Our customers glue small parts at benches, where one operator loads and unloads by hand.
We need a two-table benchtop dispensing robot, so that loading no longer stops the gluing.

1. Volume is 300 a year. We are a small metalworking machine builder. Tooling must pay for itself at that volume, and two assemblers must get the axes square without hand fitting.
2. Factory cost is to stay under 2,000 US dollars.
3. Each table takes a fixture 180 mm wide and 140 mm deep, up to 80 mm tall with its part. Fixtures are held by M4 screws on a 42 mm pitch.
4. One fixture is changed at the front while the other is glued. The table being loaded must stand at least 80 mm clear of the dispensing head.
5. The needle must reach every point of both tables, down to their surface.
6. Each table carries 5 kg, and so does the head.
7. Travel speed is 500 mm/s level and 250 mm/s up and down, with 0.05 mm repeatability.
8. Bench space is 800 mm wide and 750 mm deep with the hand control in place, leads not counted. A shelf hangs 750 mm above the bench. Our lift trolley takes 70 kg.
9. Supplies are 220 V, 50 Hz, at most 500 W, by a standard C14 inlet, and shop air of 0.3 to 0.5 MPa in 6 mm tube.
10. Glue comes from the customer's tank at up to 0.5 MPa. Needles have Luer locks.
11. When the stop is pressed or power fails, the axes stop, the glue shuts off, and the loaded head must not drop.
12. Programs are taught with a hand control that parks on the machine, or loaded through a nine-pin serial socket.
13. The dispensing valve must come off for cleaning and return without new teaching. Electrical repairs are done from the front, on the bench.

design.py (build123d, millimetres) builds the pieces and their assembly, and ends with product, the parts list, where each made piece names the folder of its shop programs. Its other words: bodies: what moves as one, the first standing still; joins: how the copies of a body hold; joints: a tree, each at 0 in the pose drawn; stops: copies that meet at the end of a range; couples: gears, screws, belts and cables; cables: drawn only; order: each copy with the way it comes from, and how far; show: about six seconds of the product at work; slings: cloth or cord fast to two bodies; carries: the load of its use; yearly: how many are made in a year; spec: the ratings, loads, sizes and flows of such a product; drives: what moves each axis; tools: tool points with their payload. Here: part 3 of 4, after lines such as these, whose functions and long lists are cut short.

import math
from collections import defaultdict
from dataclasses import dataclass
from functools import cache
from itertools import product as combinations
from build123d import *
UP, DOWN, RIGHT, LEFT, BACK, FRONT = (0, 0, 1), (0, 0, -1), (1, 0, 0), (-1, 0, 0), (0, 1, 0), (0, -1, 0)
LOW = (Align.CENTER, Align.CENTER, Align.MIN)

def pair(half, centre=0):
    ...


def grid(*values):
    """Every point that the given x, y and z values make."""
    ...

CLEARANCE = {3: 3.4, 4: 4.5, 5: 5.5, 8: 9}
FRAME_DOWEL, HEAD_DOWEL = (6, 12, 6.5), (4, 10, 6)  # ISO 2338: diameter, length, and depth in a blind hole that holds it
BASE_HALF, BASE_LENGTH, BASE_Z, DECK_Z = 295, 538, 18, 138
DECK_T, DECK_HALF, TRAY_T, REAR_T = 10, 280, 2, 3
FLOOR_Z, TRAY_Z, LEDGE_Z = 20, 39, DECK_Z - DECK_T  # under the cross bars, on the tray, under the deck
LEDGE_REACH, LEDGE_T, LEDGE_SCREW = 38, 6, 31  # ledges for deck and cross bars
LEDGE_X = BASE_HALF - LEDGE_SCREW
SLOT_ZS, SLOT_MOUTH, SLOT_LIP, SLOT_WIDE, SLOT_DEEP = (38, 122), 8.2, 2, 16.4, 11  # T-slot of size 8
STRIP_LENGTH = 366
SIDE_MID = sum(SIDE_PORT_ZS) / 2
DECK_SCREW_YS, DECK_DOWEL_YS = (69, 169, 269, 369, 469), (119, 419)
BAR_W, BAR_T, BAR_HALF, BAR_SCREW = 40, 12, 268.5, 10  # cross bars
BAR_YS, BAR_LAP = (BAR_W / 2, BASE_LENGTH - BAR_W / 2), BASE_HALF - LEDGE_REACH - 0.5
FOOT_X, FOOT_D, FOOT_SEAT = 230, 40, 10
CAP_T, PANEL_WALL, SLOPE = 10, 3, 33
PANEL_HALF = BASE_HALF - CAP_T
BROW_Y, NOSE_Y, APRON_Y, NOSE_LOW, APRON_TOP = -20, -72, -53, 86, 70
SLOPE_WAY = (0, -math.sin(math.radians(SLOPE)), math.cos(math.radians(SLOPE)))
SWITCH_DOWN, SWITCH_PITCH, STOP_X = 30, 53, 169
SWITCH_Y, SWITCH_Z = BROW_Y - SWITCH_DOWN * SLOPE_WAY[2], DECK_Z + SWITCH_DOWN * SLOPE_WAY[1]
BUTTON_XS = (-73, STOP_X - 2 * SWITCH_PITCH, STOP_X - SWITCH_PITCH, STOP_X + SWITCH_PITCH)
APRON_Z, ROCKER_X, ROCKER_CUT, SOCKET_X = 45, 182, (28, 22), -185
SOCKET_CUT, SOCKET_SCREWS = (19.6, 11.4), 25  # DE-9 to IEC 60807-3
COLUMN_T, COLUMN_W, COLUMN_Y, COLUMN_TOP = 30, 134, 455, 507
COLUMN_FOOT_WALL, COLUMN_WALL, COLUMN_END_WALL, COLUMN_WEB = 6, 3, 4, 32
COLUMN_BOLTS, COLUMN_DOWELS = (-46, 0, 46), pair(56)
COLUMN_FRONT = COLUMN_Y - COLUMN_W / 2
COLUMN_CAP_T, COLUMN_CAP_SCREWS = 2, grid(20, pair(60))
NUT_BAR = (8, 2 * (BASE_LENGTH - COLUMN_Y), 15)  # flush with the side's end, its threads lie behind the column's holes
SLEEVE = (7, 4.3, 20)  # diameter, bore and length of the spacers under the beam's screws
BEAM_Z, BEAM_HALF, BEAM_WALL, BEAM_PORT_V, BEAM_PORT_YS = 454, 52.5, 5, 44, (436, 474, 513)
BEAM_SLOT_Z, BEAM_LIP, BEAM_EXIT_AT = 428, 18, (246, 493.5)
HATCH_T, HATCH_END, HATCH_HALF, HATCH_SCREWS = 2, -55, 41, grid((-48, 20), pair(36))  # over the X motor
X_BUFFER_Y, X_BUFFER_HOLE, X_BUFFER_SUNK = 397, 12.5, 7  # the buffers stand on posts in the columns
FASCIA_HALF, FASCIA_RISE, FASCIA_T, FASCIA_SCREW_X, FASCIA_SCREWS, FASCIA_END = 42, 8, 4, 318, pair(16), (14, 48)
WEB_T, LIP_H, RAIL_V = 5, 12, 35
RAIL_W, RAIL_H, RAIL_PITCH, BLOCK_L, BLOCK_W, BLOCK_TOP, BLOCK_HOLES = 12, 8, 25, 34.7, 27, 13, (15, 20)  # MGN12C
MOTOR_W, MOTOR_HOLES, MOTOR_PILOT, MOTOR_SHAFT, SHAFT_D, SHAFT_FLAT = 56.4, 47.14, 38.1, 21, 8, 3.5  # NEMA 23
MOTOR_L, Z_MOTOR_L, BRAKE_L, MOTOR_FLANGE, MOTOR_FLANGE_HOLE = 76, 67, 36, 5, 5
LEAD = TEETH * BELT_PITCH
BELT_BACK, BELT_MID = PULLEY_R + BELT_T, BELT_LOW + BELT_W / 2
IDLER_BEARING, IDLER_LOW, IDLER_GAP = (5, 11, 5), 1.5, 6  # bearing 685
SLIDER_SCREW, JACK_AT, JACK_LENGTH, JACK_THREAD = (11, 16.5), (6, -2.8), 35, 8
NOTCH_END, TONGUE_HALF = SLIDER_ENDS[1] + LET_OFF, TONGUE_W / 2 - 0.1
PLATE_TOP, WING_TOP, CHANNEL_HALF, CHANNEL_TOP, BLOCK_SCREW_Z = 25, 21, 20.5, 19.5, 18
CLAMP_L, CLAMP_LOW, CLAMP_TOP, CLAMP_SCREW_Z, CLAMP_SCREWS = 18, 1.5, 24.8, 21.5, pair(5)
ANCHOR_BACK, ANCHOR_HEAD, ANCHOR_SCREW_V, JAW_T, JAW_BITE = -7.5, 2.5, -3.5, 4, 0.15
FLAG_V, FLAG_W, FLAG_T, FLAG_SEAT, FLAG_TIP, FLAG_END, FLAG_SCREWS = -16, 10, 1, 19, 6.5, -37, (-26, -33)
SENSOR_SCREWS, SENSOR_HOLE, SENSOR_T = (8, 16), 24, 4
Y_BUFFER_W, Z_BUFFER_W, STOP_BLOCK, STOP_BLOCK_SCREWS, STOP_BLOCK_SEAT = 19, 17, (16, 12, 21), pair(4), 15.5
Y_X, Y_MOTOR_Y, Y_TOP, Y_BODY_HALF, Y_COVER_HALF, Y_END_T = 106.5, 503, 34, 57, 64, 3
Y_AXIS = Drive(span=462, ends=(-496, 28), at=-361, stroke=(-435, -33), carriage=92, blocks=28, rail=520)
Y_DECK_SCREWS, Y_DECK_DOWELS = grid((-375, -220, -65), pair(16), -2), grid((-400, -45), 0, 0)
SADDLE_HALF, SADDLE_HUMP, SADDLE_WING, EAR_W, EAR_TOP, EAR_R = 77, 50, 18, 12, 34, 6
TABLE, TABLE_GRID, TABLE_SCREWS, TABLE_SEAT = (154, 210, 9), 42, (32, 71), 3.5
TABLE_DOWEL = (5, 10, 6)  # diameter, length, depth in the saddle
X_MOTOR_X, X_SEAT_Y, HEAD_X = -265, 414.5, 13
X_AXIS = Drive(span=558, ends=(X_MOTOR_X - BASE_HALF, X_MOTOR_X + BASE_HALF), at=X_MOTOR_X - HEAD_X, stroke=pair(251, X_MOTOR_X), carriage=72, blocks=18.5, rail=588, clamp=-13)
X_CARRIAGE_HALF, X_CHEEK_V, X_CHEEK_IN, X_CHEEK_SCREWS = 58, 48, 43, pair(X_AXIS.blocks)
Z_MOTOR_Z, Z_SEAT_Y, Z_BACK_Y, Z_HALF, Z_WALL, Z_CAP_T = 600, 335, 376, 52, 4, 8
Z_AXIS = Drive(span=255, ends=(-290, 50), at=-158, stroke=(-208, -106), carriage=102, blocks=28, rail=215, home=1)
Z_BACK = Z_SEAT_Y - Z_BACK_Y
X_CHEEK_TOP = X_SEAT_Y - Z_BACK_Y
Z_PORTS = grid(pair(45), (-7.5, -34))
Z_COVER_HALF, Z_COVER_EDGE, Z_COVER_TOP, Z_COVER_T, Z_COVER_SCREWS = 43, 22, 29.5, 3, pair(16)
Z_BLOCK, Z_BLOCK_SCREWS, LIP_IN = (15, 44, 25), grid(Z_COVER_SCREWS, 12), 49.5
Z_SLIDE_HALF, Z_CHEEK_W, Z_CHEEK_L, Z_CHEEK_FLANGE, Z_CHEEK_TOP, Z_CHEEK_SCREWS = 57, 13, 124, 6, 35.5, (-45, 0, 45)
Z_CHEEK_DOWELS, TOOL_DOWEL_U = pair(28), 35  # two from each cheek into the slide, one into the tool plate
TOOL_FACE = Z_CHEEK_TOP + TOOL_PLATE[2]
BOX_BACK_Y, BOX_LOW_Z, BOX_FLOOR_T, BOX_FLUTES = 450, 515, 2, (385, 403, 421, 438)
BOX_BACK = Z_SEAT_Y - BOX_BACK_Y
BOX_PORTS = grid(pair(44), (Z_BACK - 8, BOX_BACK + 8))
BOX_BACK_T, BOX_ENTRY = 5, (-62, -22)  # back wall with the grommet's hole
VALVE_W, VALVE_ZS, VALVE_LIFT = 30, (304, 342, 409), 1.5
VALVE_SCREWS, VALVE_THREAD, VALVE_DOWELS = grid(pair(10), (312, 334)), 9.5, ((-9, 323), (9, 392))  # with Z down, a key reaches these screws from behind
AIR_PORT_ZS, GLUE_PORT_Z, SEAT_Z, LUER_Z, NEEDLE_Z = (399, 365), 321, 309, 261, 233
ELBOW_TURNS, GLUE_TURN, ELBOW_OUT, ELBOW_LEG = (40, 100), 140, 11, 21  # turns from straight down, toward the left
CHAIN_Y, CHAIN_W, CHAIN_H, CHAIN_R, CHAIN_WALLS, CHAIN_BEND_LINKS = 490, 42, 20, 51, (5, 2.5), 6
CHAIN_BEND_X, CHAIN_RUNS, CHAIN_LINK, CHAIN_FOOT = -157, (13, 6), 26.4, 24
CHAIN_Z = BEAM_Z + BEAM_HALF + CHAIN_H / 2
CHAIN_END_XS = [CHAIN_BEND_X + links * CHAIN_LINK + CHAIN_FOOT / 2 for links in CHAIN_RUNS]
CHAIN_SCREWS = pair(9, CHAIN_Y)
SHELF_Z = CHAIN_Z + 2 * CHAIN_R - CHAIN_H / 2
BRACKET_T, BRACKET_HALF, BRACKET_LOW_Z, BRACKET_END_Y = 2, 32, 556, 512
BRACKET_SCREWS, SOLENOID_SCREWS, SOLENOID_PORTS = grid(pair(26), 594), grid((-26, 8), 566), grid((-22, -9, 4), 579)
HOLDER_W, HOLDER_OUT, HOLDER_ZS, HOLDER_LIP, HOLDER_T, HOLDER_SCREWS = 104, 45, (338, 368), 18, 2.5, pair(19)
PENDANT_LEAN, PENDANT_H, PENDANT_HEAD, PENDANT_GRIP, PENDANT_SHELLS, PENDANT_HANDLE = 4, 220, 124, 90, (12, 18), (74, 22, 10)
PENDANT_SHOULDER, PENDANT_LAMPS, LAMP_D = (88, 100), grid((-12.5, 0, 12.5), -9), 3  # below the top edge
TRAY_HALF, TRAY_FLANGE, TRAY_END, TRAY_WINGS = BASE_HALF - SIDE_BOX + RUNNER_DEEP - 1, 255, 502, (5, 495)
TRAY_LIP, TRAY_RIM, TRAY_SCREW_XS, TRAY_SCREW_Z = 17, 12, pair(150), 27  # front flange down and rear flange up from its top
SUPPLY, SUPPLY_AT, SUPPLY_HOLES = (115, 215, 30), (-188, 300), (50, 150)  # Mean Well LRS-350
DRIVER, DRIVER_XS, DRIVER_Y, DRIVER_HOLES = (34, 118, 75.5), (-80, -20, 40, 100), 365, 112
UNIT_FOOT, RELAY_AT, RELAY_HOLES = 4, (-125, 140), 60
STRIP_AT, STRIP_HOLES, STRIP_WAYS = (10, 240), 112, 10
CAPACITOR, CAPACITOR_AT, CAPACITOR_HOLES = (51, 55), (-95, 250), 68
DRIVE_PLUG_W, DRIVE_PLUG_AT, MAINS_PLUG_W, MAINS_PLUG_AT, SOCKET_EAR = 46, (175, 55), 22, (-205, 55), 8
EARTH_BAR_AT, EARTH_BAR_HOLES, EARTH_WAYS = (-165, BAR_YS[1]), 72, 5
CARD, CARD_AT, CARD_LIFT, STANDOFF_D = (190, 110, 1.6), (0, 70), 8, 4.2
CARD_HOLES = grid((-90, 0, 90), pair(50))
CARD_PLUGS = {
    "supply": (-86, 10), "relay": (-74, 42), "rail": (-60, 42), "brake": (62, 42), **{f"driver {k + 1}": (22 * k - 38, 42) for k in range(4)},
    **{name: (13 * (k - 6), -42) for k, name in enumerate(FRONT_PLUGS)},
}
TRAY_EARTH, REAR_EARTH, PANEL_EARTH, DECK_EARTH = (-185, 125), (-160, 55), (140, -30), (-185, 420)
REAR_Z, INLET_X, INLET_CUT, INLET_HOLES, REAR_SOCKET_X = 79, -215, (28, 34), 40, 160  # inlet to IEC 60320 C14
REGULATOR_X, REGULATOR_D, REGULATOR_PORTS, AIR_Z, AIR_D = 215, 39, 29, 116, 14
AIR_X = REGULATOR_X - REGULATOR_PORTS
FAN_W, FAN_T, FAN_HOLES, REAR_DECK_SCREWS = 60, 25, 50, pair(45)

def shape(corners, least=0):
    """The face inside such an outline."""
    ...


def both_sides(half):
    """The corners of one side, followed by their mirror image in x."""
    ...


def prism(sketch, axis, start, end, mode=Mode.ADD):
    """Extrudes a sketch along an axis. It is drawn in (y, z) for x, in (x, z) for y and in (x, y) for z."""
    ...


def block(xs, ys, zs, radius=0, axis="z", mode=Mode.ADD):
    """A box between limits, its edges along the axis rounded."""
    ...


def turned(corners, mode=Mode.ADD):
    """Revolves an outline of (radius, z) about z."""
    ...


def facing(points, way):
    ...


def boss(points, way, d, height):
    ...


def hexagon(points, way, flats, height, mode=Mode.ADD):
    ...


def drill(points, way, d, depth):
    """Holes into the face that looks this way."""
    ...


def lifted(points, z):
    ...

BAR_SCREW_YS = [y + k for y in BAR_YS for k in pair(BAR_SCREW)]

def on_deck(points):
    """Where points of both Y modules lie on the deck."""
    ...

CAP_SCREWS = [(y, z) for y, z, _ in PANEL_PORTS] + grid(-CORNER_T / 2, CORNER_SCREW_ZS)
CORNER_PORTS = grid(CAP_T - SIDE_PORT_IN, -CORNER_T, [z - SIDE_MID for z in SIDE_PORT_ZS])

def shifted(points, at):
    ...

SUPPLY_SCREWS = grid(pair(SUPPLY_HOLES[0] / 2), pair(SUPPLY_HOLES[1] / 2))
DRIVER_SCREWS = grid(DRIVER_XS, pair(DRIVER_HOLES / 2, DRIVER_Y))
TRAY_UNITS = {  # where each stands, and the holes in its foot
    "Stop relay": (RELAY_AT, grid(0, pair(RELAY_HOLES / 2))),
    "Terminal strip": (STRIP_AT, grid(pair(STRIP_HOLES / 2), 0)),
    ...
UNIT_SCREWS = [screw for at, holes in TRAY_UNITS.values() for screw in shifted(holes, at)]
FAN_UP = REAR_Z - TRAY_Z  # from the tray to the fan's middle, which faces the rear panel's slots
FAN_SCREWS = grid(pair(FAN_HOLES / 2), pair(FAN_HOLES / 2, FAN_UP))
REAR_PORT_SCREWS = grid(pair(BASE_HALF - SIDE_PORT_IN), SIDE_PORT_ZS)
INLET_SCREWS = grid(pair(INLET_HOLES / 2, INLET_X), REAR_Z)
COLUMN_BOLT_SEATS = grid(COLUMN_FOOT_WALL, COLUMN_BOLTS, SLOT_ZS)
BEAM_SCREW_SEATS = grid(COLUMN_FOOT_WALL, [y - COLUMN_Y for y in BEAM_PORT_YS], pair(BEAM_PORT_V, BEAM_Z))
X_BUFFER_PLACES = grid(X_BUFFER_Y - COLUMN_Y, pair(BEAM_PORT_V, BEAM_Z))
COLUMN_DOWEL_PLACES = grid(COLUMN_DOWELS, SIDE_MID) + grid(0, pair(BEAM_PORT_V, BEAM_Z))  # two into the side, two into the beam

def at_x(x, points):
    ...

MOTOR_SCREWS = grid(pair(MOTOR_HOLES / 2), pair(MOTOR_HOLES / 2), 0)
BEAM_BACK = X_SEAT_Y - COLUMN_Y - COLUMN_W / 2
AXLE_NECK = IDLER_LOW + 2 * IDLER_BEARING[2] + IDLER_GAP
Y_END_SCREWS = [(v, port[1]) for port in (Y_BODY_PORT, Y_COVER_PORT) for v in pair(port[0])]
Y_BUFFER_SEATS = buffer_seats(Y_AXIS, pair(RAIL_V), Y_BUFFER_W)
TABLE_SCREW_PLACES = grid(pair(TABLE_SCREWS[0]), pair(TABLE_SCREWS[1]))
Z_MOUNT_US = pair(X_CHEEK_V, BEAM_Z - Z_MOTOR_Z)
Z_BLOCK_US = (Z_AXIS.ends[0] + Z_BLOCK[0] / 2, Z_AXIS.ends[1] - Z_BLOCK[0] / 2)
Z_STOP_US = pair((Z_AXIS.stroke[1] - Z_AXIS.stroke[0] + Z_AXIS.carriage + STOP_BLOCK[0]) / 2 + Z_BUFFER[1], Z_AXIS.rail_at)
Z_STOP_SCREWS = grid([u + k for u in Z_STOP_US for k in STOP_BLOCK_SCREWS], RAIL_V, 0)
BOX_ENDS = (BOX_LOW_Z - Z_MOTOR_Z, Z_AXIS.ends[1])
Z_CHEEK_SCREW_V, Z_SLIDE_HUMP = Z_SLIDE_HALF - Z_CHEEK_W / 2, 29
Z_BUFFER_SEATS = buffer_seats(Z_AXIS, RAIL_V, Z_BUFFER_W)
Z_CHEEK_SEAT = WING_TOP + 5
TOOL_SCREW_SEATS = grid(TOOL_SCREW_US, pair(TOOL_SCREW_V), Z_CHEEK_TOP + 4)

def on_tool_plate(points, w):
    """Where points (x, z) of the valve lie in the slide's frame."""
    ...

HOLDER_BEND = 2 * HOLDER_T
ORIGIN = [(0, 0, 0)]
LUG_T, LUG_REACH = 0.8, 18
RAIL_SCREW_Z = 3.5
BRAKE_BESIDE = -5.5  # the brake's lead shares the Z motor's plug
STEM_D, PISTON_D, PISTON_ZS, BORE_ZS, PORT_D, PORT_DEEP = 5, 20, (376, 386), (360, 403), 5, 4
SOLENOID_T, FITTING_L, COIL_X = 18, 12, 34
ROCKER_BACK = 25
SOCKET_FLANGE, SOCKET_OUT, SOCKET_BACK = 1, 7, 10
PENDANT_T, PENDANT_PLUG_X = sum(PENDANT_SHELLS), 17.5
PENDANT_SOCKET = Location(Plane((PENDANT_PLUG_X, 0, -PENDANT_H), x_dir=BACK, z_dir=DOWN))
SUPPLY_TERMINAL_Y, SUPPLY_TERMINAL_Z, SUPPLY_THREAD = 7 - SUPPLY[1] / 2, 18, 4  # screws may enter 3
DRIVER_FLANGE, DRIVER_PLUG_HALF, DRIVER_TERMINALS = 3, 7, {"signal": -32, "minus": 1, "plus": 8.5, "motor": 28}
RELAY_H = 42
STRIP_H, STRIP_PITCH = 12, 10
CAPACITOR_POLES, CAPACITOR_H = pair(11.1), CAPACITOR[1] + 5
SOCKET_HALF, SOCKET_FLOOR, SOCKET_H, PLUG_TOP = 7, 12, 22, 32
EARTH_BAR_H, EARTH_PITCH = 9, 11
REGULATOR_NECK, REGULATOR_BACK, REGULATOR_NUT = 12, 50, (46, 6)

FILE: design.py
@cache
def make_regulator():
    """Its knob stands out of the panel, whose outer face is z = 0; its elbows point inward."""
    seat, r = -REAR_T, REGULATOR_D / 2
    with BuildPart() as regulator:
        block(pair(20), pair(20), (seat - 42, seat - 4), 4)
        turned([(0, seat - 4), (22, seat - 4), (22, seat), (r, seat), (r, seat + REGULATOR_NECK), (18, seat + REGULATOR_NECK), (18, 36, 2), (15, 36), (15, 34), (0, 34)])
        boss([(-REGULATOR_PORTS, 0, -28)], RIGHT, 12, 2 * REGULATOR_PORTS)
        boss(grid(pair(REGULATOR_PORTS), 0, -REGULATOR_BACK), UP, 13, REGULATOR_BACK - 21)
    return regulator.part


INLET_DEEP, INLET_FLANGE = 46, 3


@cache
def make_inlet():
    with BuildPart() as inlet:
        block(pair(INLET_HOLES / 2 + 5), pair(INLET_CUT[1] / 2 + 2), (0, INLET_FLANGE), 5)
        block(pair(INLET_CUT[0] / 2 - 0.2), pair(INLET_CUT[1] / 2 - 0.2), (-INLET_DEEP, 0), 3)
        prism(shape(both_sides([(12, -3), (12, 9), (7.5, 13.5)]), 1), "z", -13, INLET_FLANGE, Mode.SUBTRACT)
        for x, y in ((-7, 3), (7, 3), (0, 7)):
            block(pair(1, x), pair(2, y), (-13, 0))
        block(pair(11), (-15, -6), (INLET_FLANGE - 1, INLET_FLANGE), 1, mode=Mode.SUBTRACT)  # fuse drawer
        drill(grid(pair(INLET_HOLES / 2), 0, 0), DOWN, CLEARANCE[3], INLET_FLANGE)
    return inlet.part


@cache
def make_fan():
    with BuildPart() as fan:
        block(pair(FAN_W / 2), pair(FAN_W / 2), (0, FAN_T), 4)
        drill(ORIGIN, DOWN, FAN_W - 3, FAN_T)
        boss(ORIGIN, UP, 26, FAN_T - 3)
        Box(FAN_W - 2, 3, 3, align=LOW)
        Box(3, FAN_W - 2, 3, align=LOW)
        with PolarLocations(19, 7):
            with Locations(Pos(Z=13) * Rot(X=50)):
                Box(15, 15, 1)
        drill(grid(pair(FAN_HOLES / 2), pair(FAN_HOLES / 2), 0), DOWN, 4.3, FAN_T)
    return fan.part


UNION_IN = 22


@cache
def make_air_union():
    with BuildPart() as union:
        hexagon(ORIGIN, UP, 17, 4)
        turned([(3, -UNION_IN), (5.5, -UNION_IN), (5.5, -16), (AIR_D / 2, -16), (AIR_D / 2, 0), (6, 0), (6, 11), (3, 11)])
        drill([(0, 0, 4)], UP, 6, 4)
    return union.part


# ---------------------------------------------------------------- where each copy stands, and in what order it goes in
PLACES, BODIES, ORDER = defaultdict(list), defaultdict(list, frame=[]), []
JOINS, JOINTS, COUPLES, STOPS, DRIVES = [], [], [], [], []
# Set screws, idler axles, buffers and all screws on the moving bodies but the valve's take medium thread-locker.
SCREWS = {
    "Cap screw M3x8": ("ISO4762", 3, 8), "Cap screw M3x10": ("ISO4762", 3, 10), "Cap screw M3x20": ("ISO4762", 3, 20), "Cap screw M3x25": ("ISO4762", 3, 25),
    "Jack screw M3x35": ("ISO4762", 3, JACK_LENGTH),
    "Cap screw M4x10": ("ISO4762", 4, 10), "Cap screw M4x12": ("ISO4762", 4, 12), "Cap screw M4x40": ("ISO4762", 4, 40),
    "Cap screw M5x12": ("ISO4762", 5, 12), "Cap screw M5x20": ("ISO4762", 5, 20),
    "Cap screw M8x16": ("ISO4762", 8, 16), "Cap screw M8x20": ("ISO4762", 8, 20),
    "Button screw M3x6": ("ISO7380", 3, 6), "Button screw M3x8": ("ISO7380", 3, 8), "Button screw M3x10": ("ISO7380", 3, 10), "Button screw M3x12": ("ISO7380", 3, 12),
    "Button screw M4x5": ("ISO7380", 4, 5), "Button screw M4x6": ("ISO7380", 4, 6), "Button screw M4x8": ("ISO7380", 4, 8), "Button screw M4x10": ("ISO7380", 4, 10),
    "Button screw M4x12": ("ISO7380", 4, 12), "Button screw M4x20": ("ISO7380", 4, 20), "Button screw M4x35": ("ISO7380", 4, 35), "Button screw M5x12": ("ISO7380", 5, 12),
    "Countersunk screw M3x12": ("ISO10642", 3, 12), "Countersunk screw M3x16": ("ISO10642", 3, 16), "Countersunk screw M4x12": ("ISO10642", 4, 12),
    "Set screw M3x4": ("ISO4026", 3, 4),
}


def frame(origin, x, z):
    return Location(Plane(origin, x_dir=x, z_dir=z))


def point(place, *local):
    return [round(c, 3) for c in (place * Pos(*local)).position]


def heading(place, way):
    return [round(c, 5) + 0 for c in (place * Pos(*way)).position - place.position]


class Bench:
    """Places copies, given in one frame and on one body, and notes the steps that put them in."""

    def __init__(self, steps, place=Location(), body="frame"):
        self.steps, self.place, self.body = steps, place, body

    def at(self, place=Location(), body=None):
        return Bench(self.steps, self.place * place, body or self.body)

    def group(self, name):
        ORDER.append({"group": name, "steps": []})
        return Bench(ORDER[-1]["steps"], self.place, self.body)

    def copies(self, piece, *places):
        names = []
        for place in places or [Location()]:
            PLACES[piece].append(self.place * place)
            names.append(f"{piece}-{len(PLACES[piece])}")
        BODIES[self.body] += names
        return names

    def step(self, names, way, travel, **more):
        self.steps.append({"put": names, "from": heading(self.place, way), "travel": travel, **more})
        return names

    def put(self, piece, places, way=UP, travel=40):
        return self.step(self.copies(piece, *places), way, travel)

    def screw(self, piece, seats, way):
        return self.put(piece, facing(seats, way), way, SCREWS[piece][2] + 12)

    def pin(self, piece, mouths, way, deep, holder):
        """Presses dowels so deep into the face that looks this way."""
        for dowel in self.put(piece, [place * Pos(Z=-deep) for place in facing(mouths, way)], way, 15):
            JOINS.append([dowel, holder, "press"])


def motor_group(bench, name, motor):
    """A stepper with its pulley, which two set screws hold, one of them on the shaft's flat."""
    aside = bench.group(f"{name} motor")
    spins = aside.at(body=f"{name} rotor")
    stator, rotor = aside.copies(f"{motor} stator", Pos(Z=-WEB_T)), spins.copies(f"{motor} rotor", Pos(Z=-WEB_T))
    aside.step(stator + rotor, UP, 10)
    pulley = spins.put("Pulley", [Location()], UP, 25)
    spins.screw("Set screw M3x4", [(-SHAFT_FLAT - 4, 0, BELT_MID)], LEFT)
    spins.screw("Set screw M3x4", [(0, SHAFT_D / 2 + 4, BELT_MID)], BACK)
    return stator[0], rotor[0], pulley[0]


def idler_group(bench, name, axis):
    """The idler on two bearings, whose inner rings the axle draws tight on the slider."""
    wheel = bench.at(Pos(-axis.span)).group(f"{name} idler wheel")
    spins = wheel.at(body=f"{name} idler")
    idler = spins.put("Idler", [Location()])
    for z, way in ((IDLER_LOW, DOWN), (AXLE_NECK - IDLER_BEARING[2], UP)):
        if way == UP:
            wheel.put("Idler spacer", [Pos(Z=z - IDLER_GAP)], UP, 20)
        outer = spins.copies("Idler bearing outer", Pos(Z=z))
        wheel.step(wheel.copies("Idler bearing inner", Pos(Z=z)) + outer, way, 12)
        JOINS.append([outer[0], idler[0], "press"])
    aside = wheel.group(f"{name} tensioner")
    aside.put("Idler slider", [Location()])
    aside.put("Idler collar", [Location()], UP, 10)
    aside.step([f"@{name} idler wheel"], UP, 25)
    aside.put("Idler axle", [Location()], UP, 35)
    return idler[0]


def belt_drive(bench, name, axis, kind, units):
    """Fits out an axis body, up to the guide blocks and the belt clamp."""
    stator, rotor, pulley, idler = units
    moving = bench.at(Pos(axis.at), name)
    bench.step([f"@{name} motor"], DOWN, 140)
    bench.screw("Cap screw M4x10", lifted(MOTOR_SCREWS, -WEB_T - MOTOR_FLANGE), DOWN)
    bench.step([f"@{name} tensioner"], LEFT, 60)
    # The jack screw sets 100 N a strand on X and Y, and 75 N on Z, whose motor also bears the slide's weight. The next two screws lock the slider.
    bench.screw("Jack screw M3x35", [(NOTCH_END - JACK_LENGTH - axis.span, *JACK_AT)], LEFT)
    bench.screw("Button screw M4x10", grid(SLIDER_SCREW[0] - axis.span, pair(SLIDER_SCREW[1]), 0), UP)
    bench.put("Home sensor", [Pos(axis.sensor(0), FLAG_V) * Rot(Z=180 * axis.home)])
    bench.screw("Button screw M3x8", grid([axis.sensor(k) for k in SENSOR_SCREWS], FLAG_V, SENSOR_T), UP)
    parked = {}
    for v in pair(RAIL_V):
        blocks = moving.copies("Guide block", *[Pos(u, v) for u in pair(axis.blocks)])
        bench.step(bench.copies(f"{kind} rail", Pos(axis.rail_at, v)) + blocks, UP, 40)
        parked |= {block_name: [(BLOCK_L + 8) * c for c in heading(bench.place, way)] for block_name, way in zip(blocks, (LEFT, RIGHT))}
    covered = [p for p in axis.rail_screws if abs(p[0] - axis.at) < axis.blocks + BLOCK_L / 2 + 5]
    bench.screw("Cap screw M3x8", lifted([p for p in axis.rail_screws if p not in covered], RAIL_SCREW_Z), UP)
    bench.screw("Cap screw M3x8", lifted(covered, RAIL_SCREW_Z), UP)
    bench.steps[-1]["aside"] = parked  # the blocks are slid off these holes
    belt = bench.copies(f"{kind} belt")
    bench.steps.append({"put": belt, "in_place": "wound"})  # an endless belt, laid over both wheels with the idler let off
    clamp = moving.at(Pos(axis.clamp))
    anchor = clamp.put("Belt anchor", [Location()])
    clamp.put("Belt jaw", [Location()])
    clamp.screw("Cap screw M3x10", grid(CLAMP_SCREWS, BELT_BACK + JAW_T, CLAMP_SCREW_Z), BACK)

    up = heading(bench.place, UP)
    way = heading(bench.place, LEFT if kind == "X" else RIGHT)
    ends = sorted((end - axis.at) * (-1 if kind == "X" else 1) for end in axis.stroke)
    JOINTS.extend([
        {"name": name, "type": "slide", "on": bench.body, "moves": name, "at": point(bench.place, axis.at, 0, BLOCK_TOP), "axis": way, "range": ends},
        {"name": f"{name} rotor", "type": "hinge", "on": bench.body, "moves": f"{name} rotor", "at": point(bench.place, 0, 0, BELT_MID), "axis": up},
        {"name": f"{name} idler", "type": "hinge", "on": bench.body, "moves": f"{name} idler", "at": point(bench.place, -axis.span, 0, BELT_MID), "axis": up}])
    COUPLES.extend([
        {"follows": f"{name} rotor", "drive": name, "ratio": (360 if kind == "X" else -360) / LEAD, "between": [pulley, anchor[0]], "belt": belt[0]},
        {"follows": f"{name} idler", "drive": f"{name} rotor", "between": [idler, pulley], "belt": belt[0]}])
    # rated: the torque at full speed (0.96 N m at 500 rpm on X and Y, 1.3 at 250 on Z) over the pitch radius of 9.55; peak: the holding torque; 3200 microsteps a turn give 0.019 a step
    rated, peak, speed = (135, 185, 250) if kind == "Z" else (100, 205, 500)
    DRIVES.append({"joint": name, "by": [stator, rotor], "rated": rated, "peak": peak, "speed": speed, "brake": kind == "Z"})
    return ends


def carriage(bench, name, axis, piece, block_screw="Cap screw M3x8"):
    moving = bench.at(Pos(axis.at), name)
    plate = moving.put(piece, [Location()])
    moving.screw(block_screw, axis.block_screws, UP)
    moving.screw("Countersunk screw M3x12", grid([axis.clamp + u for u in CLAMP_SCREWS], ANCHOR_SCREW_V, PLATE_TOP), UP)
    moving.put("Flag", [Location()])
    moving.screw("Button screw M3x6", grid(0, FLAG_SCREWS, FLAG_SEAT + FLAG_T), UP)
    return moving, plate[0]


def buffered(name, ends, moving, fixed):
    STOPS.extend({"joint": name, "at": end, "between": [a, b]} for end, a, b in zip(ends, moving, fixed))


def socket(bench, way):
    """A DE-9 socket on the face that looks this way."""
    bench.step(bench.copies("Socket shell") + (insert := bench.copies("Socket insert")), way, 25)
    bench.put("Socket screw", [Pos(x, 0, SOCKET_FLANGE) for x in pair(SOCKET_SCREWS / 2)], way, 15)
    return insert[0]


def earth_point(bench, panel, wall):
    """A pressed-in stud with lug and nut, on bare metal; z = 0 is the wall's outer face."""
    JOINS.append([bench.put("Earth stud", [Location()], DOWN, 20)[0], panel, "press"])
    bench.put("Earth lug", [Pos(Z=wall)], UP, 20)
    bench.put("Nut", [Pos(Z=wall + LUG_T)], UP, 20)


main = Bench(ORDER)
HANDS = (("Right", 1, RIGHT), ("Left", -1, LEFT))

# The base frame
BAR_TOP = FLOOR_Z + BAR_T
main.put("Cross bar", [Pos(0, y, FLOOR_Z) for y in BAR_YS])
main.put("Earth bar", [Pos(*EARTH_BAR_AT, BAR_TOP)])
main.screw("Button screw M4x12", grid(pair(EARTH_BAR_HOLES / 2, EARTH_BAR_AT[0]), EARTH_BAR_AT[1], BAR_TOP + UNIT_FOOT), UP)
for hand, sign, out in HANDS:
    side = main.put(f"{hand} side", [Pos(sign * BASE_HALF)], out)
    main.screw("Button screw M4x12", grid(sign * LEDGE_X, BAR_SCREW_YS, FLOOR_Z), DOWN)  # drawn tight once the deck's dowels are in
    main.put("Nut bar", [Pos(sign * (BASE_HALF - SLOT_LIP - NUT_BAR[0] / 2), COLUMN_Y, z) for z in SLOT_ZS], BACK, 180)
    for strip in main.put("Slot strip", [Pos(sign * BASE_HALF, STRIP_LENGTH / 2, z) * Rot(Z=90 - 90 * sign) for z in SLOT_ZS], out, 12):
        JOINS.append([strip, side[0], "snap"])
    corner = main.at(Pos(sign * PANEL_HALF, 0, SIDE_MID) * Rot(Y=90 - 90 * sign))
    corner.put("Corner block", [Location()], FRONT)
    corner.screw("Cap screw M5x20", CORNER_PORTS, FRONT)
# The deck's dowels square the frame: they place both sides and both Y modules, the sides place the columns, and the columns the beam.
# Each side and Y body has a reamed hole at the rear and a slot at the front, so that the distance of its two dowels is free.
deck = main.group("Pinned deck")
deck.put("Deck", [Location()])
deck.pin("Frame dowel", grid(pair(LEDGE_X), DECK_DOWEL_YS, LEDGE_Z), DOWN, FRAME_DOWEL[2], "Deck-1")
deck.pin("Frame dowel", on_deck(Y_DECK_DOWELS), UP, FRAME_DOWEL[2], "Deck-1")
main.step(["@Pinned deck"], UP, 40)
main.screw("Cap screw M4x12", grid(pair(LEDGE_X), DECK_SCREW_YS, LEDGE_Z - LEDGE_T), DOWN)
main.put("Earth lug", [frame((*DECK_EARTH, LEDGE_Z), BACK, DOWN)], DOWN, 20)
main.screw("Button screw M4x6", [(*DECK_EARTH, LEDGE_Z - LUG_T)], DOWN)
main.put("Foot", [Pos(x, y) for x, y in grid(pair(FOOT_X), BAR_YS)], DOWN, 20)
main.screw("Cap screw M8x20", grid(pair(FOOT_X), BAR_YS, FOOT_SEAT), DOWN)

# The Y modules
Y_FRAMES = [frame((x, Y_MOTOR_Y, DECK_Z + WEB_T), BACK, UP) for x in pair(Y_X)]
for name, place in zip(("Y1", "Y2"), Y_FRAMES):
    bench = main.at(place)
    units = (*motor_group(bench, name, "Stepper"), idler_group(bench, name, Y_AXIS))
    module = bench.group(f"{name} module")
    module.put("Y body", [Location()])
    ends = belt_drive(module, name, Y_AXIS, "Y", units)
    bench.step([f"@{name} module"], UP, 100)
    bench.screw("Button screw M5x12", Y_DECK_SCREWS, UP)
    moving, saddle = carriage(bench, name, Y_AXIS, "Saddle")
    buffers, end_plates = [moving.put("Y buffer", facing(seats, way), way, 14)[0] for seats, way in Y_BUFFER_SEATS], []
    bench.put("Y cover", [Location()])
    for u, way, face in ((Y_AXIS.ends[0] - Y_END_T, LEFT, 0), (Y_AXIS.ends[1], RIGHT, Y_END_T)):
        end_plates += bench.put("Y end plate", [Pos(u)], way, 20)
        bench.screw("Button screw M3x8", [(u + face, v, w) for v, w in Y_END_SCREWS], way)
    buffered(name, ends, buffers, end_plates)
    moving.pin("Table dowel", grid(0, pair(TABLE_SCREWS[1]), EAR_TOP), UP, TABLE_DOWEL[2], saddle)
    moving.put("Table", [Pos(Z=EAR_TOP)])
    moving.screw("Cap screw M5x12", lifted(TABLE_SCREW_PLACES, EAR_TOP + TABLE_SEAT), UP)

# The bridge
X_FRAME = frame((X_MOTOR_X, X_SEAT_Y, BEAM_Z), LEFT, FRONT)
bench = main.at(X_FRAME)
units = (*motor_group(bench, "X", "Stepper"), idler_group(bench, "X", X_AXIS))
beam = bench.group("X module")
beam.put("Beam", [Location()])
ends = belt_drive(beam, "X", X_AXIS, "X", units)
beam.put("Beam hatch", [Pos(Z=BEAM_BACK)], DOWN, 20)
beam.screw("Button screw M3x6", lifted(HATCH_SCREWS, BEAM_BACK - HATCH_T), DOWN)
Bench(beam.steps).put("Grommet", [Pos(*BEAM_EXIT_AT, BEAM_Z + BEAM_HALF)], UP, 15)
x_carriage, x_plate = carriage(beam, "X", X_AXIS, "X carriage")
x_buffers = []
for hand, sign, out in HANDS:
    column = main.at(Pos(sign * BASE_HALF, COLUMN_Y))
    handed = lambda points: [(sign * x, y, z) for x, y, z in points]
    aside = column.group(f"{hand} post")
    post = aside.put(f"{hand} column", [Location()])
    inward = (-sign, 0, 0)
    aside.pin("Frame dowel", at_x(0, COLUMN_DOWEL_PLACES), inward, COLUMN_FOOT_WALL, post[0])
    aside.put("Buffer post", facing(at_x(sign * X_BUFFER_SUNK, X_BUFFER_PLACES), out), inward, 35)
    aside.screw("Countersunk screw M4x12", at_x(sign * COLUMN_T, X_BUFFER_PLACES), out)
    x_buffers.insert(0, aside.put("X buffer", facing(at_x(sign * X_BUFFER_SUNK, X_BUFFER_PLACES), inward), inward, 25)[0])
    if sign > 0:
        aside.put("Slot liner", [Pos(Z=z) for z in (SIDE_MID, BEAM_SLOT_Z)], inward, 15)
    column.step([f"@{hand} post"], out, 40)
    column.screw("Cap screw M8x16", handed(COLUMN_BOLT_SEATS), out)
    if sign > 0:
        main.step(["@X module"], LEFT, 40)
    column.put("Screw sleeve", facing(handed(BEAM_SCREW_SEATS), out), out, 35)
    column.screw("Cap screw M4x40", at_x(sign * (COLUMN_FOOT_WALL + SLEEVE[2]), BEAM_SCREW_SEATS), out)
    for plug in column.put("Hole plug", facing(grid(sign * COLUMN_T, COLUMN_BOLTS, SLOT_ZS), out), out, 15):
        JOINS.append([plug, post[0], "snap"])
    column.put("Column cap", [Pos(Z=COLUMN_TOP) * Rot(Z=90 - 90 * sign)])
    column.screw("Button screw M3x6", handed(lifted(COLUMN_CAP_SCREWS, COLUMN_TOP + COLUMN_CAP_T)), UP)
buffered("X", ends, [x_plate] * 2, x_buffers)  # a pair takes the 1.4 J of the loaded head at full speed in 4 of its 8
fascia = main.at(frame((0, COLUMN_FRONT, BEAM_Z), LEFT, FRONT))
fascia.put("Cover end", [Pos(x) for x in pair(FASCIA_SCREW_X)])
fascia.put("Beam cover", [Location()])
fascia.screw("Button screw M3x12", grid(pair(FASCIA_SCREW_X), FASCIA_SCREWS, FASCIA_RISE), UP)

# The Z unit
moving = main.at(X_FRAME * Pos(X_AXIS.at), "X")
moving.pin("Head dowel", grid(0, pair(X_CHEEK_V), X_CHEEK_TOP), UP, HEAD_DOWEL[2], x_plate)
Z_FRAME = frame((HEAD_X, Z_SEAT_Y, Z_MOTOR_Z), UP, FRONT)
head = main.at(Z_FRAME, "X")
head.put("Z body", [Location()])
head.screw("Cap screw M5x12", grid(Z_MOUNT_US, X_CHEEK_SCREWS, Z_BACK + Z_WALL), UP)
units = (*motor_group(head, "Z", "Braked stepper"), idler_group(head, "Z", Z_AXIS))
ends = belt_drive(head, "Z", Z_AXIS, "Z", units)
slide, _ = carriage(head, "Z", Z_AXIS, "Z slide", "Button screw M3x8")  # low heads, since the cheeks seat over them
buffers = [slide.put("Z buffer", facing(seats, way), way, 10)[0] for seats, way in Z_BUFFER_SEATS]

buffered("Z", ends, buffers, head.put("Stop block", [Pos(u, RAIL_V) for u in Z_STOP_US]))
head.screw("Cap screw M3x20", lifted(Z_STOP_SCREWS, STOP_BLOCK_SEAT), UP)
box = head.group("Motor housing")
box.put("Motor box", [Location()])
box.put("Box floor", [Pos(BOX_ENDS[0])], LEFT, 20)
box.screw("Button screw M3x8", [(BOX_ENDS[0] - BOX_FLOOR_T, v, w) for v, w in BOX_PORTS], LEFT)
box.put("Grommet", facing([(*BOX_ENTRY, BOX_BACK)], DOWN), DOWN, 15)
head.step(["@Motor housing"], DOWN, 80)
for end, (piece, way, ports) in enumerate((("Z bottom cap", LEFT, Z_PORTS), ("Z top cap", RIGHT, Z_PORTS + BOX_PORTS))):
    cap, face = head.group(f"{piece} with block"), Z_AXIS.ends[end] + way[0] * Z_CAP_T
    cap.put(piece, [Pos(Z_AXIS.ends[end])])
    cap.put("Z cover block", [Pos(Z_BLOCK_US[end]) * Rot(Z=180 * end)])
    cap.screw("Countersunk screw M3x16", [(face, v, w) for v, w in Z_BLOCK_SCREWS], way)
    head.step([f"@{piece} with block"], way, 30)
    head.screw("Countersunk screw M3x16", [(face, v, w) for v, w in ports], way)
head.put("Z cover", [Location()])
head.screw("Button screw M3x8", grid(Z_BLOCK_US, Z_COVER_SCREWS, Z_COVER_TOP), UP)
rear = main.at(Pos(HEAD_X), "X")
BRACKET_FACE = BOX_BACK_Y + BRACKET_T
rear.put("Chain bracket", [Location()], BACK)
rear.screw("Button screw M4x8", [(x, BRACKET_FACE, z) for x, z in BRACKET_SCREWS], BACK)
rear.put("Solenoid valve", [Pos(Y=BRACKET_FACE)], BACK)
rear.screw("Cap screw M3x25", [(x, BRACKET_FACE + SOLENOID_T, z) for x, z in SOLENOID_SCREWS], BACK)
main.put("Drag chain", [Location()], BACK, 60)
main.screw("Button screw M3x6", grid(CHAIN_END_XS[0], CHAIN_SCREWS, BEAM_Z + BEAM_HALF + CHAIN_WALLS[1]), UP)
main.at(body="X").screw("Button screw M3x10", grid(CHAIN_END_XS[1], CHAIN_SCREWS, SHELF_Z + CHAIN_WALLS[1]), UP)
main.at(body="X").put("Lock nut", facing(grid(CHAIN_END_XS[1], CHAIN_SCREWS, SHELF_Z - BRACKET_T), DOWN), DOWN, 10)

# Tool plate and valve
for hand, sign, _ in HANDS:
    aside = slide.at(Rot(Z=90 + 90 * sign) * Pos(Y=Z_CHEEK_SCREW_V)).group(f"{hand} cheek")
    cheek = aside.put("Z cheek", [Location()])[0]
    aside.pin("Head dowel", grid(Z_CHEEK_DOWELS, 0, WING_TOP), DOWN, HEAD_DOWEL[2], cheek)
    aside.pin("Head dowel", [(TOOL_DOWEL_U, 0, Z_CHEEK_TOP)], UP, HEAD_DOWEL[2], cheek)
    slide.step([f"@{hand} cheek"], UP, 40)
slide.screw("Cap screw M4x12", grid(Z_CHEEK_SCREWS, pair(Z_CHEEK_SCREW_V), Z_CHEEK_SEAT), UP)
tool = slide.group("Tool")
tool.put("Tool plate", [Location()])
tool.pin("Head dowel", on_tool_plate(VALVE_DOWELS, TOOL_FACE), UP, HEAD_DOWEL[2], "Tool plate-1")
VALVE_Y = Z_SEAT_Y - TOOL_FACE - VALVE_W / 2
valve = Bench(tool.steps, Pos(HEAD_X, VALVE_Y), "Z")
valve.step([*valve.copies("Valve cylinder"), *valve.copies("Valve body"), *valve.copies("Valve adjuster"), *valve.copies("Valve spring"), *valve.at(body="Valve").copies("Valve stem")], FRONT, 20)
tool.screw("Countersunk screw M3x16", on_tool_plate(VALVE_SCREWS, Z_CHEEK_TOP), DOWN)


def port_frame(z, turn):
    return frame((0, -VALVE_W / 2, z), (-math.sin(math.radians(turn)), 0, -math.cos(math.radians(turn))), FRONT)


for z, turn in zip(AIR_PORT_ZS, ELBOW_TURNS):
    valve.put("Air elbow", [port_frame(z, turn)], FRONT, 25)
valve.put("Glue elbow", [port_frame(GLUE_PORT_Z, GLUE_TURN)], FRONT, 25)
JOINS.append([valve.put("Needle", [Location()], DOWN, 20)[0], "Valve body-1", "press"])  # the Luer taper grips; half a turn of its two lugs in the collar locks it
slide.step(["@Tool"], UP, 40)
slide.screw("Cap screw M4x10", TOOL_SCREW_SEATS, UP)
JOINTS.append({"name": "Valve", "type": "slide", "on": "Z", "moves": "Valve", "at": [HEAD_X, VALVE_Y, PISTON_ZS[0]], "axis": UP, "range": [0, VALVE_LIFT]})
STOPS += [{"joint": "Valve", "at": 0, "between": ["Valve stem-1", "Valve body-1"]}, {"joint": "Valve", "at": VALVE_LIFT, "between": ["Valve stem-1", "Valve adjuster-1"]}]
DRIVES.append({"joint": "Valve", "by": ["Valve cylinder-1", "Valve stem-1"], "rated": 55, "peak": 115, "speed": 100})  # 0.3 to 0.5 MPa on the piston, less 30 N of the spring

# The tray with the electrics goes in from the front, and the machine's leads are plugged in at its front edge
tray = main.at(Pos(Z=TRAY_Z)).group("Electrics")
tray.put("Tray", [Location()])
for standoff in tray.put("Standoff", [Pos(x, y, -TRAY_T) for x, y in shifted(CARD_HOLES, CARD_AT)], DOWN, 20):
    JOINS.append([standoff, "Tray-1", "press"])
for nut in tray.put("Clinch nut", facing(lifted(DRIVER_SCREWS + UNIT_SCREWS, -TRAY_T), DOWN), DOWN, 10):
    JOINS.append([nut, "Tray-1", "press"])
earth_point(tray.at(frame((*TRAY_EARTH, -TRAY_T), FRONT, UP)), "Tray-1", TRAY_T)
tray.put("Motion card", [Pos(*CARD_AT, CARD_LIFT)])
tray.screw("Button screw M3x6", lifted(shifted(CARD_HOLES, CARD_AT), CARD_LIFT + CARD[2]), UP)
tray.put("Power supply", [Pos(*SUPPLY_AT)])
tray.screw("Button screw M4x5", lifted(shifted(SUPPLY_SCREWS, SUPPLY_AT), -TRAY_T), DOWN)
for x in DRIVER_XS:
    tray.step(tray.copies("Driver", Pos(x, DRIVER_Y)) + tray.copies("Driver terminals", Pos(x, DRIVER_Y)), UP, 40)
tray.screw("Button screw M4x8", lifted(DRIVER_SCREWS, DRIVER_FLANGE), UP)
for piece, (at, _) in TRAY_UNITS.items():
    tray.put(piece, [Pos(*at)])
tray.screw("Button screw M4x8", lifted(UNIT_SCREWS, UNIT_FOOT), UP)
tray.put("Fan", [frame((0, TRAY_END + FAN_T, FAN_UP), RIGHT, FRONT)], BACK)
tray.screw("Button screw M4x35", [(x, TRAY_END + FAN_T, z) for x, z in FAN_SCREWS], BACK)
tray.put("Nut", facing([(x, TRAY_END - TRAY_T, z) for x, z in FAN_SCREWS], FRONT), FRONT, 15)
main.step(["@Electrics"], FRONT, TRAY_END + FAN_T + 20)
main.screw("Button screw M4x8", grid(TRAY_SCREW_XS, -TRAY_T, TRAY_SCREW_Z), FRONT)
for kind, at in (("Drive", DRIVE_PLUG_AT), ("Mains", MAINS_PLUG_AT)):
    plug = main.copies(f"{kind} plug", Pos(*at, TRAY_Z))
    ORDER.append({"put": plug, "path": [[0, 0, 15], [0, -90, 0]]})
    JOINS.append([plug[0], f"{kind} socket-1", "press"])  # its contacts grip, and its latch locks it

# The front panel; its leads run across the opening, so that it can be laid aside with them plugged in
panel = main.group("Control panel")
panel.put("Front panel", [Location()])
earth_point(panel.at(frame((*PANEL_EARTH, BASE_Z), LEFT, UP)), "Front panel-1", PANEL_WALL)
ON_SLOPE = {x: frame((x, SWITCH_Y, SWITCH_Z), RIGHT, SLOPE_WAY) for x in (*BUTTON_XS, STOP_X)}
for x in BUTTON_XS:
    switch = panel.at(ON_SLOPE[x])
    switch.step(switch.copies("Button") + switch.copies("Button cap"), UP, 40)
    switch.put("Button nut", [Pos(Z=-PANEL_WALL - 3)], DOWN, 30)
switch = panel.at(ON_SLOPE[STOP_X])
switch.put("Stop guard", [Rot(Z=35)], UP, 10)
switch.step(switch.copies("Stop head") + switch.copies("Stop mushroom"), UP, 45)
switch.put("Stop contacts", [Location()], DOWN, 20)
switch = panel.at(frame((ROCKER_X, APRON_Y, APRON_Z), RIGHT, FRONT))
switch.step(switch.copies("Rocker housing") + switch.copies("Rocker"), UP, 35)
JOINS.append(["Rocker housing-1", "Front panel-1", "snap"])
socket(panel.at(frame((SOCKET_X, APRON_Y, APRON_Z), RIGHT, FRONT)), UP)
main.step(["@Control panel"], FRONT, 40)
for hand, sign, out in HANDS:
    main.put("Front cap", [Pos(sign * (PANEL_HALF + CAP_T / 2) - CAP_T / 2)], out, 20)
    main.screw("Button screw M4x20", [(sign * BASE_HALF, y, z) for y, z in CAP_SCREWS], out)

# The rear panel
REAR_Y = BASE_LENGTH + REAR_T
back = main.group("Back")
back.put("Rear panel", [Pos(Y=BASE_LENGTH)])
ON_REAR = {x: frame((x, REAR_Y, z), LEFT, BACK) for x, z in (*grid((INLET_X, REAR_SOCKET_X, REGULATOR_X), REAR_Z), (AIR_X, AIR_Z))}
back.at(ON_REAR[INLET_X]).put("Mains inlet", [Location()], UP, 55)
back.screw("Button screw M3x6", [(x, REAR_Y + INLET_FLANGE, z) for x, z in INLET_SCREWS], BACK)
earth_point(back.at(frame((REAR_EARTH[0], REAR_Y, REAR_EARTH[1]), UP, FRONT)), "Rear panel-1", REAR_T)
rear_socket = socket(back.at(ON_REAR[REAR_SOCKET_X]), UP)
back.at(ON_REAR[AIR_X]).put("Air union", [Location()], UP, 35)
back.at(ON_REAR[AIR_X]).put("Union nut", [Pos(Z=-REAR_T - 4)], DOWN, 30)
back.at(ON_REAR[REGULATOR_X]).put("Air regulator", [Location()], DOWN, 50)  # inside at the right; it is set and read from outside
back.at(ON_REAR[REGULATOR_X]).put("Regulator nut", [Location()], UP, 45)
main.step(["@Back"], BACK, 60)
main.screw("Button screw M5x12", [(x, REAR_Y, z) for x, z in REAR_PORT_SCREWS], BACK)
main.screw("Button screw M4x10", grid(REAR_DECK_SCREWS, REAR_Y, DECK_Z - DECK_T / 2), BACK)

# The pendant hangs by its shoulders in the holder, and leans on the column with its handle
OUTER_X = BASE_HALF + COLUMN_T
main.put("Pendant holder", [Pos(OUTER_X, COLUMN_Y, sum(HOLDER_ZS) / 2)], RIGHT)
main.screw("Button screw M4x8", grid(OUTER_X + HOLDER_T, [COLUMN_Y + y for y in HOLDER_SCREWS], sum(HOLDER_ZS) / 2), RIGHT)
lean, hang = math.radians(PENDANT_LEAN), PENDANT_SHOULDER[1]
PENDANT = Pos(OUTER_X + HOLDER_BEND, COLUMN_Y, HOLDER_ZS[1]) * Rot(Y=-PENDANT_LEAN) * Pos((hang + PENDANT_HANDLE[1]) * math.tan(lean) - HOLDER_BEND / math.cos(lean), 0, hang)
pendant = main.at(PENDANT)
parts = [name for piece in ("Pendant back", "Pendant front", "Pendant screen", "Pendant keys") for name in pendant.copies(piece)]
parts += pendant.copies("Pendant lamp", *facing(at_x(PENDANT_T, PENDANT_LAMPS), RIGHT)) + pendant.copies("Pendant plug", PENDANT_SOCKET)
ORDER.append({"put": parts, "path": [[0, 0, 24], [160 * c for c in heading(PENDANT, UP)]]})
JOINS += [[shell, "Pendant holder-1", "rests"] for shell in parts[:2]]
REAR_PLUG = ON_REAR[REAR_SOCKET_X] * Pos(Z=SOCKET_OUT)
JOINS.append([main.put("Pendant plug", [REAR_PLUG], BACK, 20)[0], rear_socket, "press"])  # it is plugged in, and its two thumb screws lock it


# ---------------------------------------------------------------- cables and tubes
def run(d, finish, *corners):
    """A cable along straight lines, each corner bent to four diameters where there is room. A body's name holds for the corners after it."""
    body, bodies, points = "frame", [], []
    for corner in corners:
        if isinstance(corner, str):
            body = corner
        else:
            bodies.append(body)
            points.append(Vector(*corner))
    ways = [(b - a).normalized() for a, b in zip(points, points[1:])]
    wanted = [0, *(4 * d * math.tan(math.radians(a.get_angle(b)) / 2) for a, b in zip(ways, ways[1:])), 0]
    room = [min(1, 0.98 * (b - a).length / (wanted[k] + wanted[k + 1] or 1)) for k, (a, b) in enumerate(zip(points, points[1:]))]
    through = [(bodies[0], points[0], ways[0])]
    for k in range(1, len(points) - 1):
        reach = wanted[k] * min(room[k - 1], room[k])
        through += [(bodies[k], points[k] - ways[k - 1] * reach, ways[k - 1])] * (reach > 0.01) + [(bodies[k], points[k] + ways[k] * reach, ways[k])]
    through.append((bodies[-1], points[-1], ways[-1]))
    return {"d": d, "finish": finish, "through": [[body, [round(c, 2) for c in at], [round(c, 4) for c in way]] for body, at, way in through]}


def onto(x, y, z, high):
    """The last corners of a cable that comes down on a terminal."""
    return (x, y, high), (x, y, z)


def card(plug, high, aside=0):
    x, y = CARD_PLUGS[plug]
    return onto(CARD_AT[0] + x, CARD_AT[1] + y + aside, TRAY_Z + CARD_LIFT + CARD[2], high)


def driver(k, terminal):
    """From the side of a driver's terminals, and forward past it."""
    x, y, z = DRIVER_XS[k], DRIVER_Y + DRIVER_TERMINALS[terminal], TRAY_Z + DRIVER[2] - 5
    lane = x + {"signal": 23, "minus": 29, "plus": 34, "motor": 41}[terminal]
    return (x + DRIVER_PLUG_HALF, y, z), (lane, y, z), (lane, {"signal": 225, "motor": 180 + 7 * k}.get(terminal, 295), z)


def feed(k, terminal, way, high):
    lead = driver(k, terminal)
    return *lead, (lead[-1][0], 275, high + 8), *strip(way, 1, high)


def drive_way(k):
    """The x of a lead in the drive plug: the brake's, then those of Y1, Y2, X and Z."""
    return DRIVE_PLUG_AT[0] + 9 * (k - 2)


def into_socket(x, at, straight=40):
    """The last corners of a lead that ends in the back of a socket on the tray."""
    return (x, at[1] + straight, TRAY_Z + 7), (x, at[1] + SOCKET_HALF, TRAY_Z + 7)


def motor_lead(k):
    lead, x = driver(k, "motor"), drive_way(k + 1)
    return *lead, (x, *lead[-1][1:]), *into_socket(x, DRIVE_PLUG_AT)


def from_drive_plug(k, lane, z):
    """From the drive plug to a lane along the right side."""
    x, high = drive_way(k), 89 + 7 * k
    return *onto(x, DRIVE_PLUG_AT[1], TRAY_Z + PLUG_TOP, high)[::-1], (x, 105, high), (lane, 165, high), (lane, 230, z)


def from_card(plug, high, lane, z):
    """From the card's front edge to a lane along the right side."""
    top, end = card(plug, high)
    return end, top, (lane, top[1], high), (lane, 110, z)


def across(x, plug, high):
    """From behind the front panel, across the opening, to the card."""
    top, end = card(plug, high)
    return (x, 3, high), (top[0], 3, high), top, end


def supply(k, high):
    return onto(SUPPLY_AT[0] + (k - 4) * 9.5, SUPPLY_AT[1] + SUPPLY_TERMINAL_Y, TRAY_Z + SUPPLY_TERMINAL_Z, high)


def strip(k, row, high):
    return onto(STRIP_AT[0] + (k - (STRIP_WAYS - 1) / 2) * STRIP_PITCH, STRIP_AT[1] + 5 * row, TRAY_Z + STRIP_H, high)


def relay(x, y, high):
    return onto(RELAY_AT[0] + x, RELAY_AT[1] + y, TRAY_Z + RELAY_H, high)


def capacitor(k):
    return onto(CAPACITOR_AT[0], CAPACITOR_AT[1] + CAPACITOR_POLES[k], TRAY_Z + CAPACITOR_H, 113)


def earth_bar(k, high):
    return onto(EARTH_BAR_AT[0] + (k - (EARTH_WAYS - 1) / 2) * EARTH_PITCH, EARTH_BAR_AT[1], BAR_TOP + EARTH_BAR_H, high)


def up_column(x, y):
    """From the base through the right side, up the column and into the beam."""
    return (x, y, SIDE_Z), (RISER_X, y, SIDE_Z), (RISER_X, y, BEAM_WAY_Z)


def through_chain(y, dx, dy):
    """Out of the beam, so far from the grommet's middle, and round the drag chain to its moving end."""
    rise = (BEAM_EXIT_AT[0] + dx, BEAM_EXIT_AT[1] + dy)
    bend = [(CHAIN_BEND_X - CHAIN_R * math.sin(a), y, CHAIN_Z + CHAIN_R * (1 - math.cos(a))) for a in (math.pi * k / CHAIN_BEND_LINKS for k in range(CHAIN_BEND_LINKS + 1))]
    return ((*rise, BEAM_WAY_Z), (*rise, CHAIN_Z + 2), (CHAIN_END_XS[0] + 15, y, CHAIN_Z), *bend[:4], "X", *bend[4:])


def into_box(y, drop, reach, x, z):
    """From the chain's moving end in a loop to the grommet."""
    return (drop, y, CHAIN_TOP), (reach, y, 562), (reach, y, z), (ENTRY_X + x, y, z), (ENTRY_X + x, BOX_BACK_Y - 14, z)


def behind(x, depth):
    """From the terminals of a switch on the slope."""
    return point(ON_SLOPE[x], 0, 0, -depth), point(ON_SLOPE[x], 0, 0, -depth - 14)


def valve_tube(k):
    """From an elbow of the valve round the left of the Z unit to the solenoid valve. It stands in a free arch, whose slack takes up Z's stroke"""
    place, x, out = PLACES["Air elbow"][k], HEAD_X - Z_HALF - 8, 5 * k
    knee, (port_x, port_z) = point(place, ELBOW_LEG + 8, 0, ELBOW_OUT), SOLENOID_PORTS[k]
    turn = FITTING_Y + 15 + out
    return run(4, "clear", "Z", point(place, ELBOW_LEG, 0, ELBOW_OUT), knee, (x - 1, 286, knee[2]), (x - 1, 345 + 5 - out, knee[2]), (x, 345 + 5 - out, knee[2] + 60),
               "X", (x, 345 + 5 - out, 620 + out), (x, 420 + out, 620 + out), (x, 455, port_z + out), (x - out, turn, port_z), (HEAD_X + port_x, turn, port_z), (HEAD_X + port_x, FITTING_Y, port_z))


RISER_X, CHAIN_TOP, ENTRY_X, ENTRY_Z = BASE_HALF + 18, CHAIN_Z + 2 * CHAIN_R, HEAD_X - BOX_ENTRY[1], Z_MOTOR_Z + BOX_ENTRY[0]
SIDE_Z, BEAM_WAY_Z, CHAIN_OUT = SIDE_MID - 2.5, BEAM_SLOT_Z + 2.5, CHAIN_END_XS[1] + CHAIN_FOOT / 2 + 6
FITTING_Y, REGULATOR_Y = BRACKET_FACE + SOLENOID_T + FITTING_L, REAR_Y - REGULATOR_BACK
BLACK, GREY, RED, EARTH = "black rubber", "grey plastic", "red plastic", "#7fae2a plastic"
INLET_Y, ROCKER_Y = REAR_Y - INLET_DEEP, APRON_Y + ROCKER_BACK
LEAD_U, LEAD_W, Z_LEAD_W = 3 - MOTOR_W / 2, 8 - WEB_T - MOTOR_L, 8 - WEB_T - Z_MOTOR_L
X_SENSOR, AIR_PORT = point(X_FRAME, X_AXIS.sensor(SENSOR_HOLE), FLAG_V, 0), (HEAD_X + SOLENOID_PORTS[2][0], FITTING_Y, SOLENOID_PORTS[2][1])
Z_MOTOR_WAY, LEFT_LANE = 494.5, -259
Z_MOTOR_LOOP, Z_BRAKE_LOOP = into_box(Z_MOTOR_WAY, 51, 81, 0, ENTRY_Z - 4), into_box(Z_MOTOR_WAY + BRAKE_BESIDE, 51, 81, -3.5, ENTRY_Z + 3.5)
Z_SENSOR_LOOP = into_box(479, 60, 92, 3.5, ENTRY_Z + 3.5)
for piece, (a, b, *_), share, latch in (("Motor plug", Z_MOTOR_LOOP, 0.64, BACK), ("Sensor plug", Z_SENSOR_LOOP, 0.36, FRONT)):
    way = Vector(b) - Vector(a)
    ORDER.insert(-1, {"put": main.at(body="X").copies(piece, frame(Vector(a) + way * share, latch, way)), "in_place": "threaded"})

# Rails
#   220 V 50 Hz, 2 A   fused filter inlet -> two-pole rocker -> mains plug -> supply
#   earth              inlet -> rear panel and earth bar; bar -> deck, front panel, and by the mains plug's leading pole -> tray and supply;
#                      screws in bare seats and threads bond cross bars, sides, caps, Y bodies and Y motors; the bridge carries 24 V only
#   24 V, 14.6 A       supply -> motion card (1.5 A with its fan, relay, brake and valve outputs), and -> stop relay (30 A) -> terminal strip
#   drivers' rail      terminal strip -> four drivers and the capacitor; the card's plug "rail" charges it through 10 ohm before the relay closes, and senses it
#   5 V, 0.5 A         made on the motion card, for its logic and the drivers' inputs
#   glue, to 0.5 MPa   the user's pressure tank -> brass elbow -> valve seat -> needle
#   air, 0.3 to 0.5 MPa   rear union -> regulator -> solenoid valve -> both sides of the valve's piston; without current it holds the valve shut
# Loads and inputs
#   Y1, Y2, X and Z steppers, 3 A a phase   drivers 1 to 4 (4.2 A peak; Z keeps full current at rest), four cores of 0.75 mm2 through the drive plug
#   step, direction, enable and alarm   the card's plugs "driver 1" to "driver 4", six cores
#   Z brake 0.2 A, solenoid valve 0.12 A, stop relay 0.08 A, fan 0.1 A   the card's plugs of these names, two cores each
#   home sensors of Y1, Y2, X and Z   plugs "home 1" to "home 4", three cores; buttons   plugs "button 1" to "button 4", two cores
#   emergency stop   plug "stop", four cores: one contact feeds relay, brake and valve, the other the drivers' step inputs, so that either stops the axes alone;
#                    the card allows no restart if the drivers' rail stays up after a stop
#   pendant and computer   RS-232, plugs of these names
# The card's plugs are keyed by series and pole count: JST XH 2 buttons, 3 home sensors, 4 stop, 6 drivers; XA 2 valve and relay (one pin-out), 3 brake, 4 rail;
# PH 2 fan, 3 computer, 4 pendant; VH 2 supply.
# The Z brake grips 20 ms after the stop is pressed, a driver alarms, the drivers' rail falls under 22 V or a plug of the Z motor opens.
# Ties hold the leads along both sides, and on glued bases under the deck, clear of the tray and its fan, and relieve them at the chain's end brackets and beside each terminal; they aren't drawn
CABLES = [
    # mains and earth
    run(6, BLACK, (INLET_X, INLET_Y, 86), (INLET_X, 462, 86), (LEFT_LANE, 430, 86), (LEFT_LANE, 70, 86), (LEFT_LANE, -4, APRON_Z + 5), (ROCKER_X - 6, -4, APRON_Z + 5), (ROCKER_X - 6, ROCKER_Y, APRON_Z + 5)),
    run(6, BLACK, (ROCKER_X + 6, ROCKER_Y, APRON_Z + 5), (ROCKER_X + 6, 4, APRON_Z + 5), (MAINS_PLUG_AT[0] - 5, 4, APRON_Z + 5), (MAINS_PLUG_AT[0] - 5, 4, 95),
        *onto(MAINS_PLUG_AT[0] - 5, MAINS_PLUG_AT[1], TRAY_Z + PLUG_TOP, 95)),
    run(3, EARTH, (INLET_X - 6, INLET_Y, 68), (INLET_X - 6, 470, 68), (REAR_EARTH[0], 470, 80), *onto(REAR_EARTH[0], BASE_LENGTH - 2.5, REAR_EARTH[1] + LUG_REACH, 95)),
    run(3, EARTH, (INLET_X + 6, INLET_Y, 68), (INLET_X + 6, 478, 68), (-187, 478, 68), *earth_bar(0, 68)),
    run(3, EARTH, *earth_bar(3, LEDGE_Z - 2.5)[::-1], (DECK_EARTH[0], DECK_EARTH[1] + LUG_REACH + 12, LEDGE_Z - 2.5), (DECK_EARTH[0], DECK_EARTH[1] + LUG_REACH, LEDGE_Z - 2.5)),
    run(3, EARTH, *earth_bar(1, 104)[::-1], (LEFT_LANE, 440, 104), (LEFT_LANE, PANEL_EARTH[1], 104), *[(x, PANEL_EARTH[1], BASE_Z + PANEL_WALL + 2.5) for x in (LEFT_LANE, PANEL_EARTH[0] - LUG_REACH)]),
    run(3, EARTH, *earth_bar(2, 112)[::-1], (LEFT_LANE, 425, 112), (LEFT_LANE, 110, 112), *onto(MAINS_PLUG_AT[0] + 5, MAINS_PLUG_AT[1], TRAY_Z + PLUG_TOP, 112)),
    # on the tray
    run(6, BLACK, *into_socket(MAINS_PLUG_AT[0] - 7, MAINS_PLUG_AT)[::-1], (-226, 150, 82), *supply(0, 82)),
    run(3, EARTH, *into_socket(MAINS_PLUG_AT[0] + 2, MAINS_PLUG_AT)[::-1], (-207, 150, 74), *supply(2, 74)),
    run(3, EARTH, *[(TRAY_EARTH[0], TRAY_EARTH[1] - LUG_REACH - k, TRAY_Z + 2.5) for k in (0, 12)], *into_socket(MAINS_PLUG_AT[0] + 7, MAINS_PLUG_AT, 20)),
    run(4, RED, *supply(6, 97)[::-1], *relay(-8, 14, 97)),
    run(4, RED, *relay(8, 14, 97)[::-1], *strip(0, -1, 97)),
    run(4, BLACK, *supply(4, 106)[::-1], *strip(5, -1, 74)),
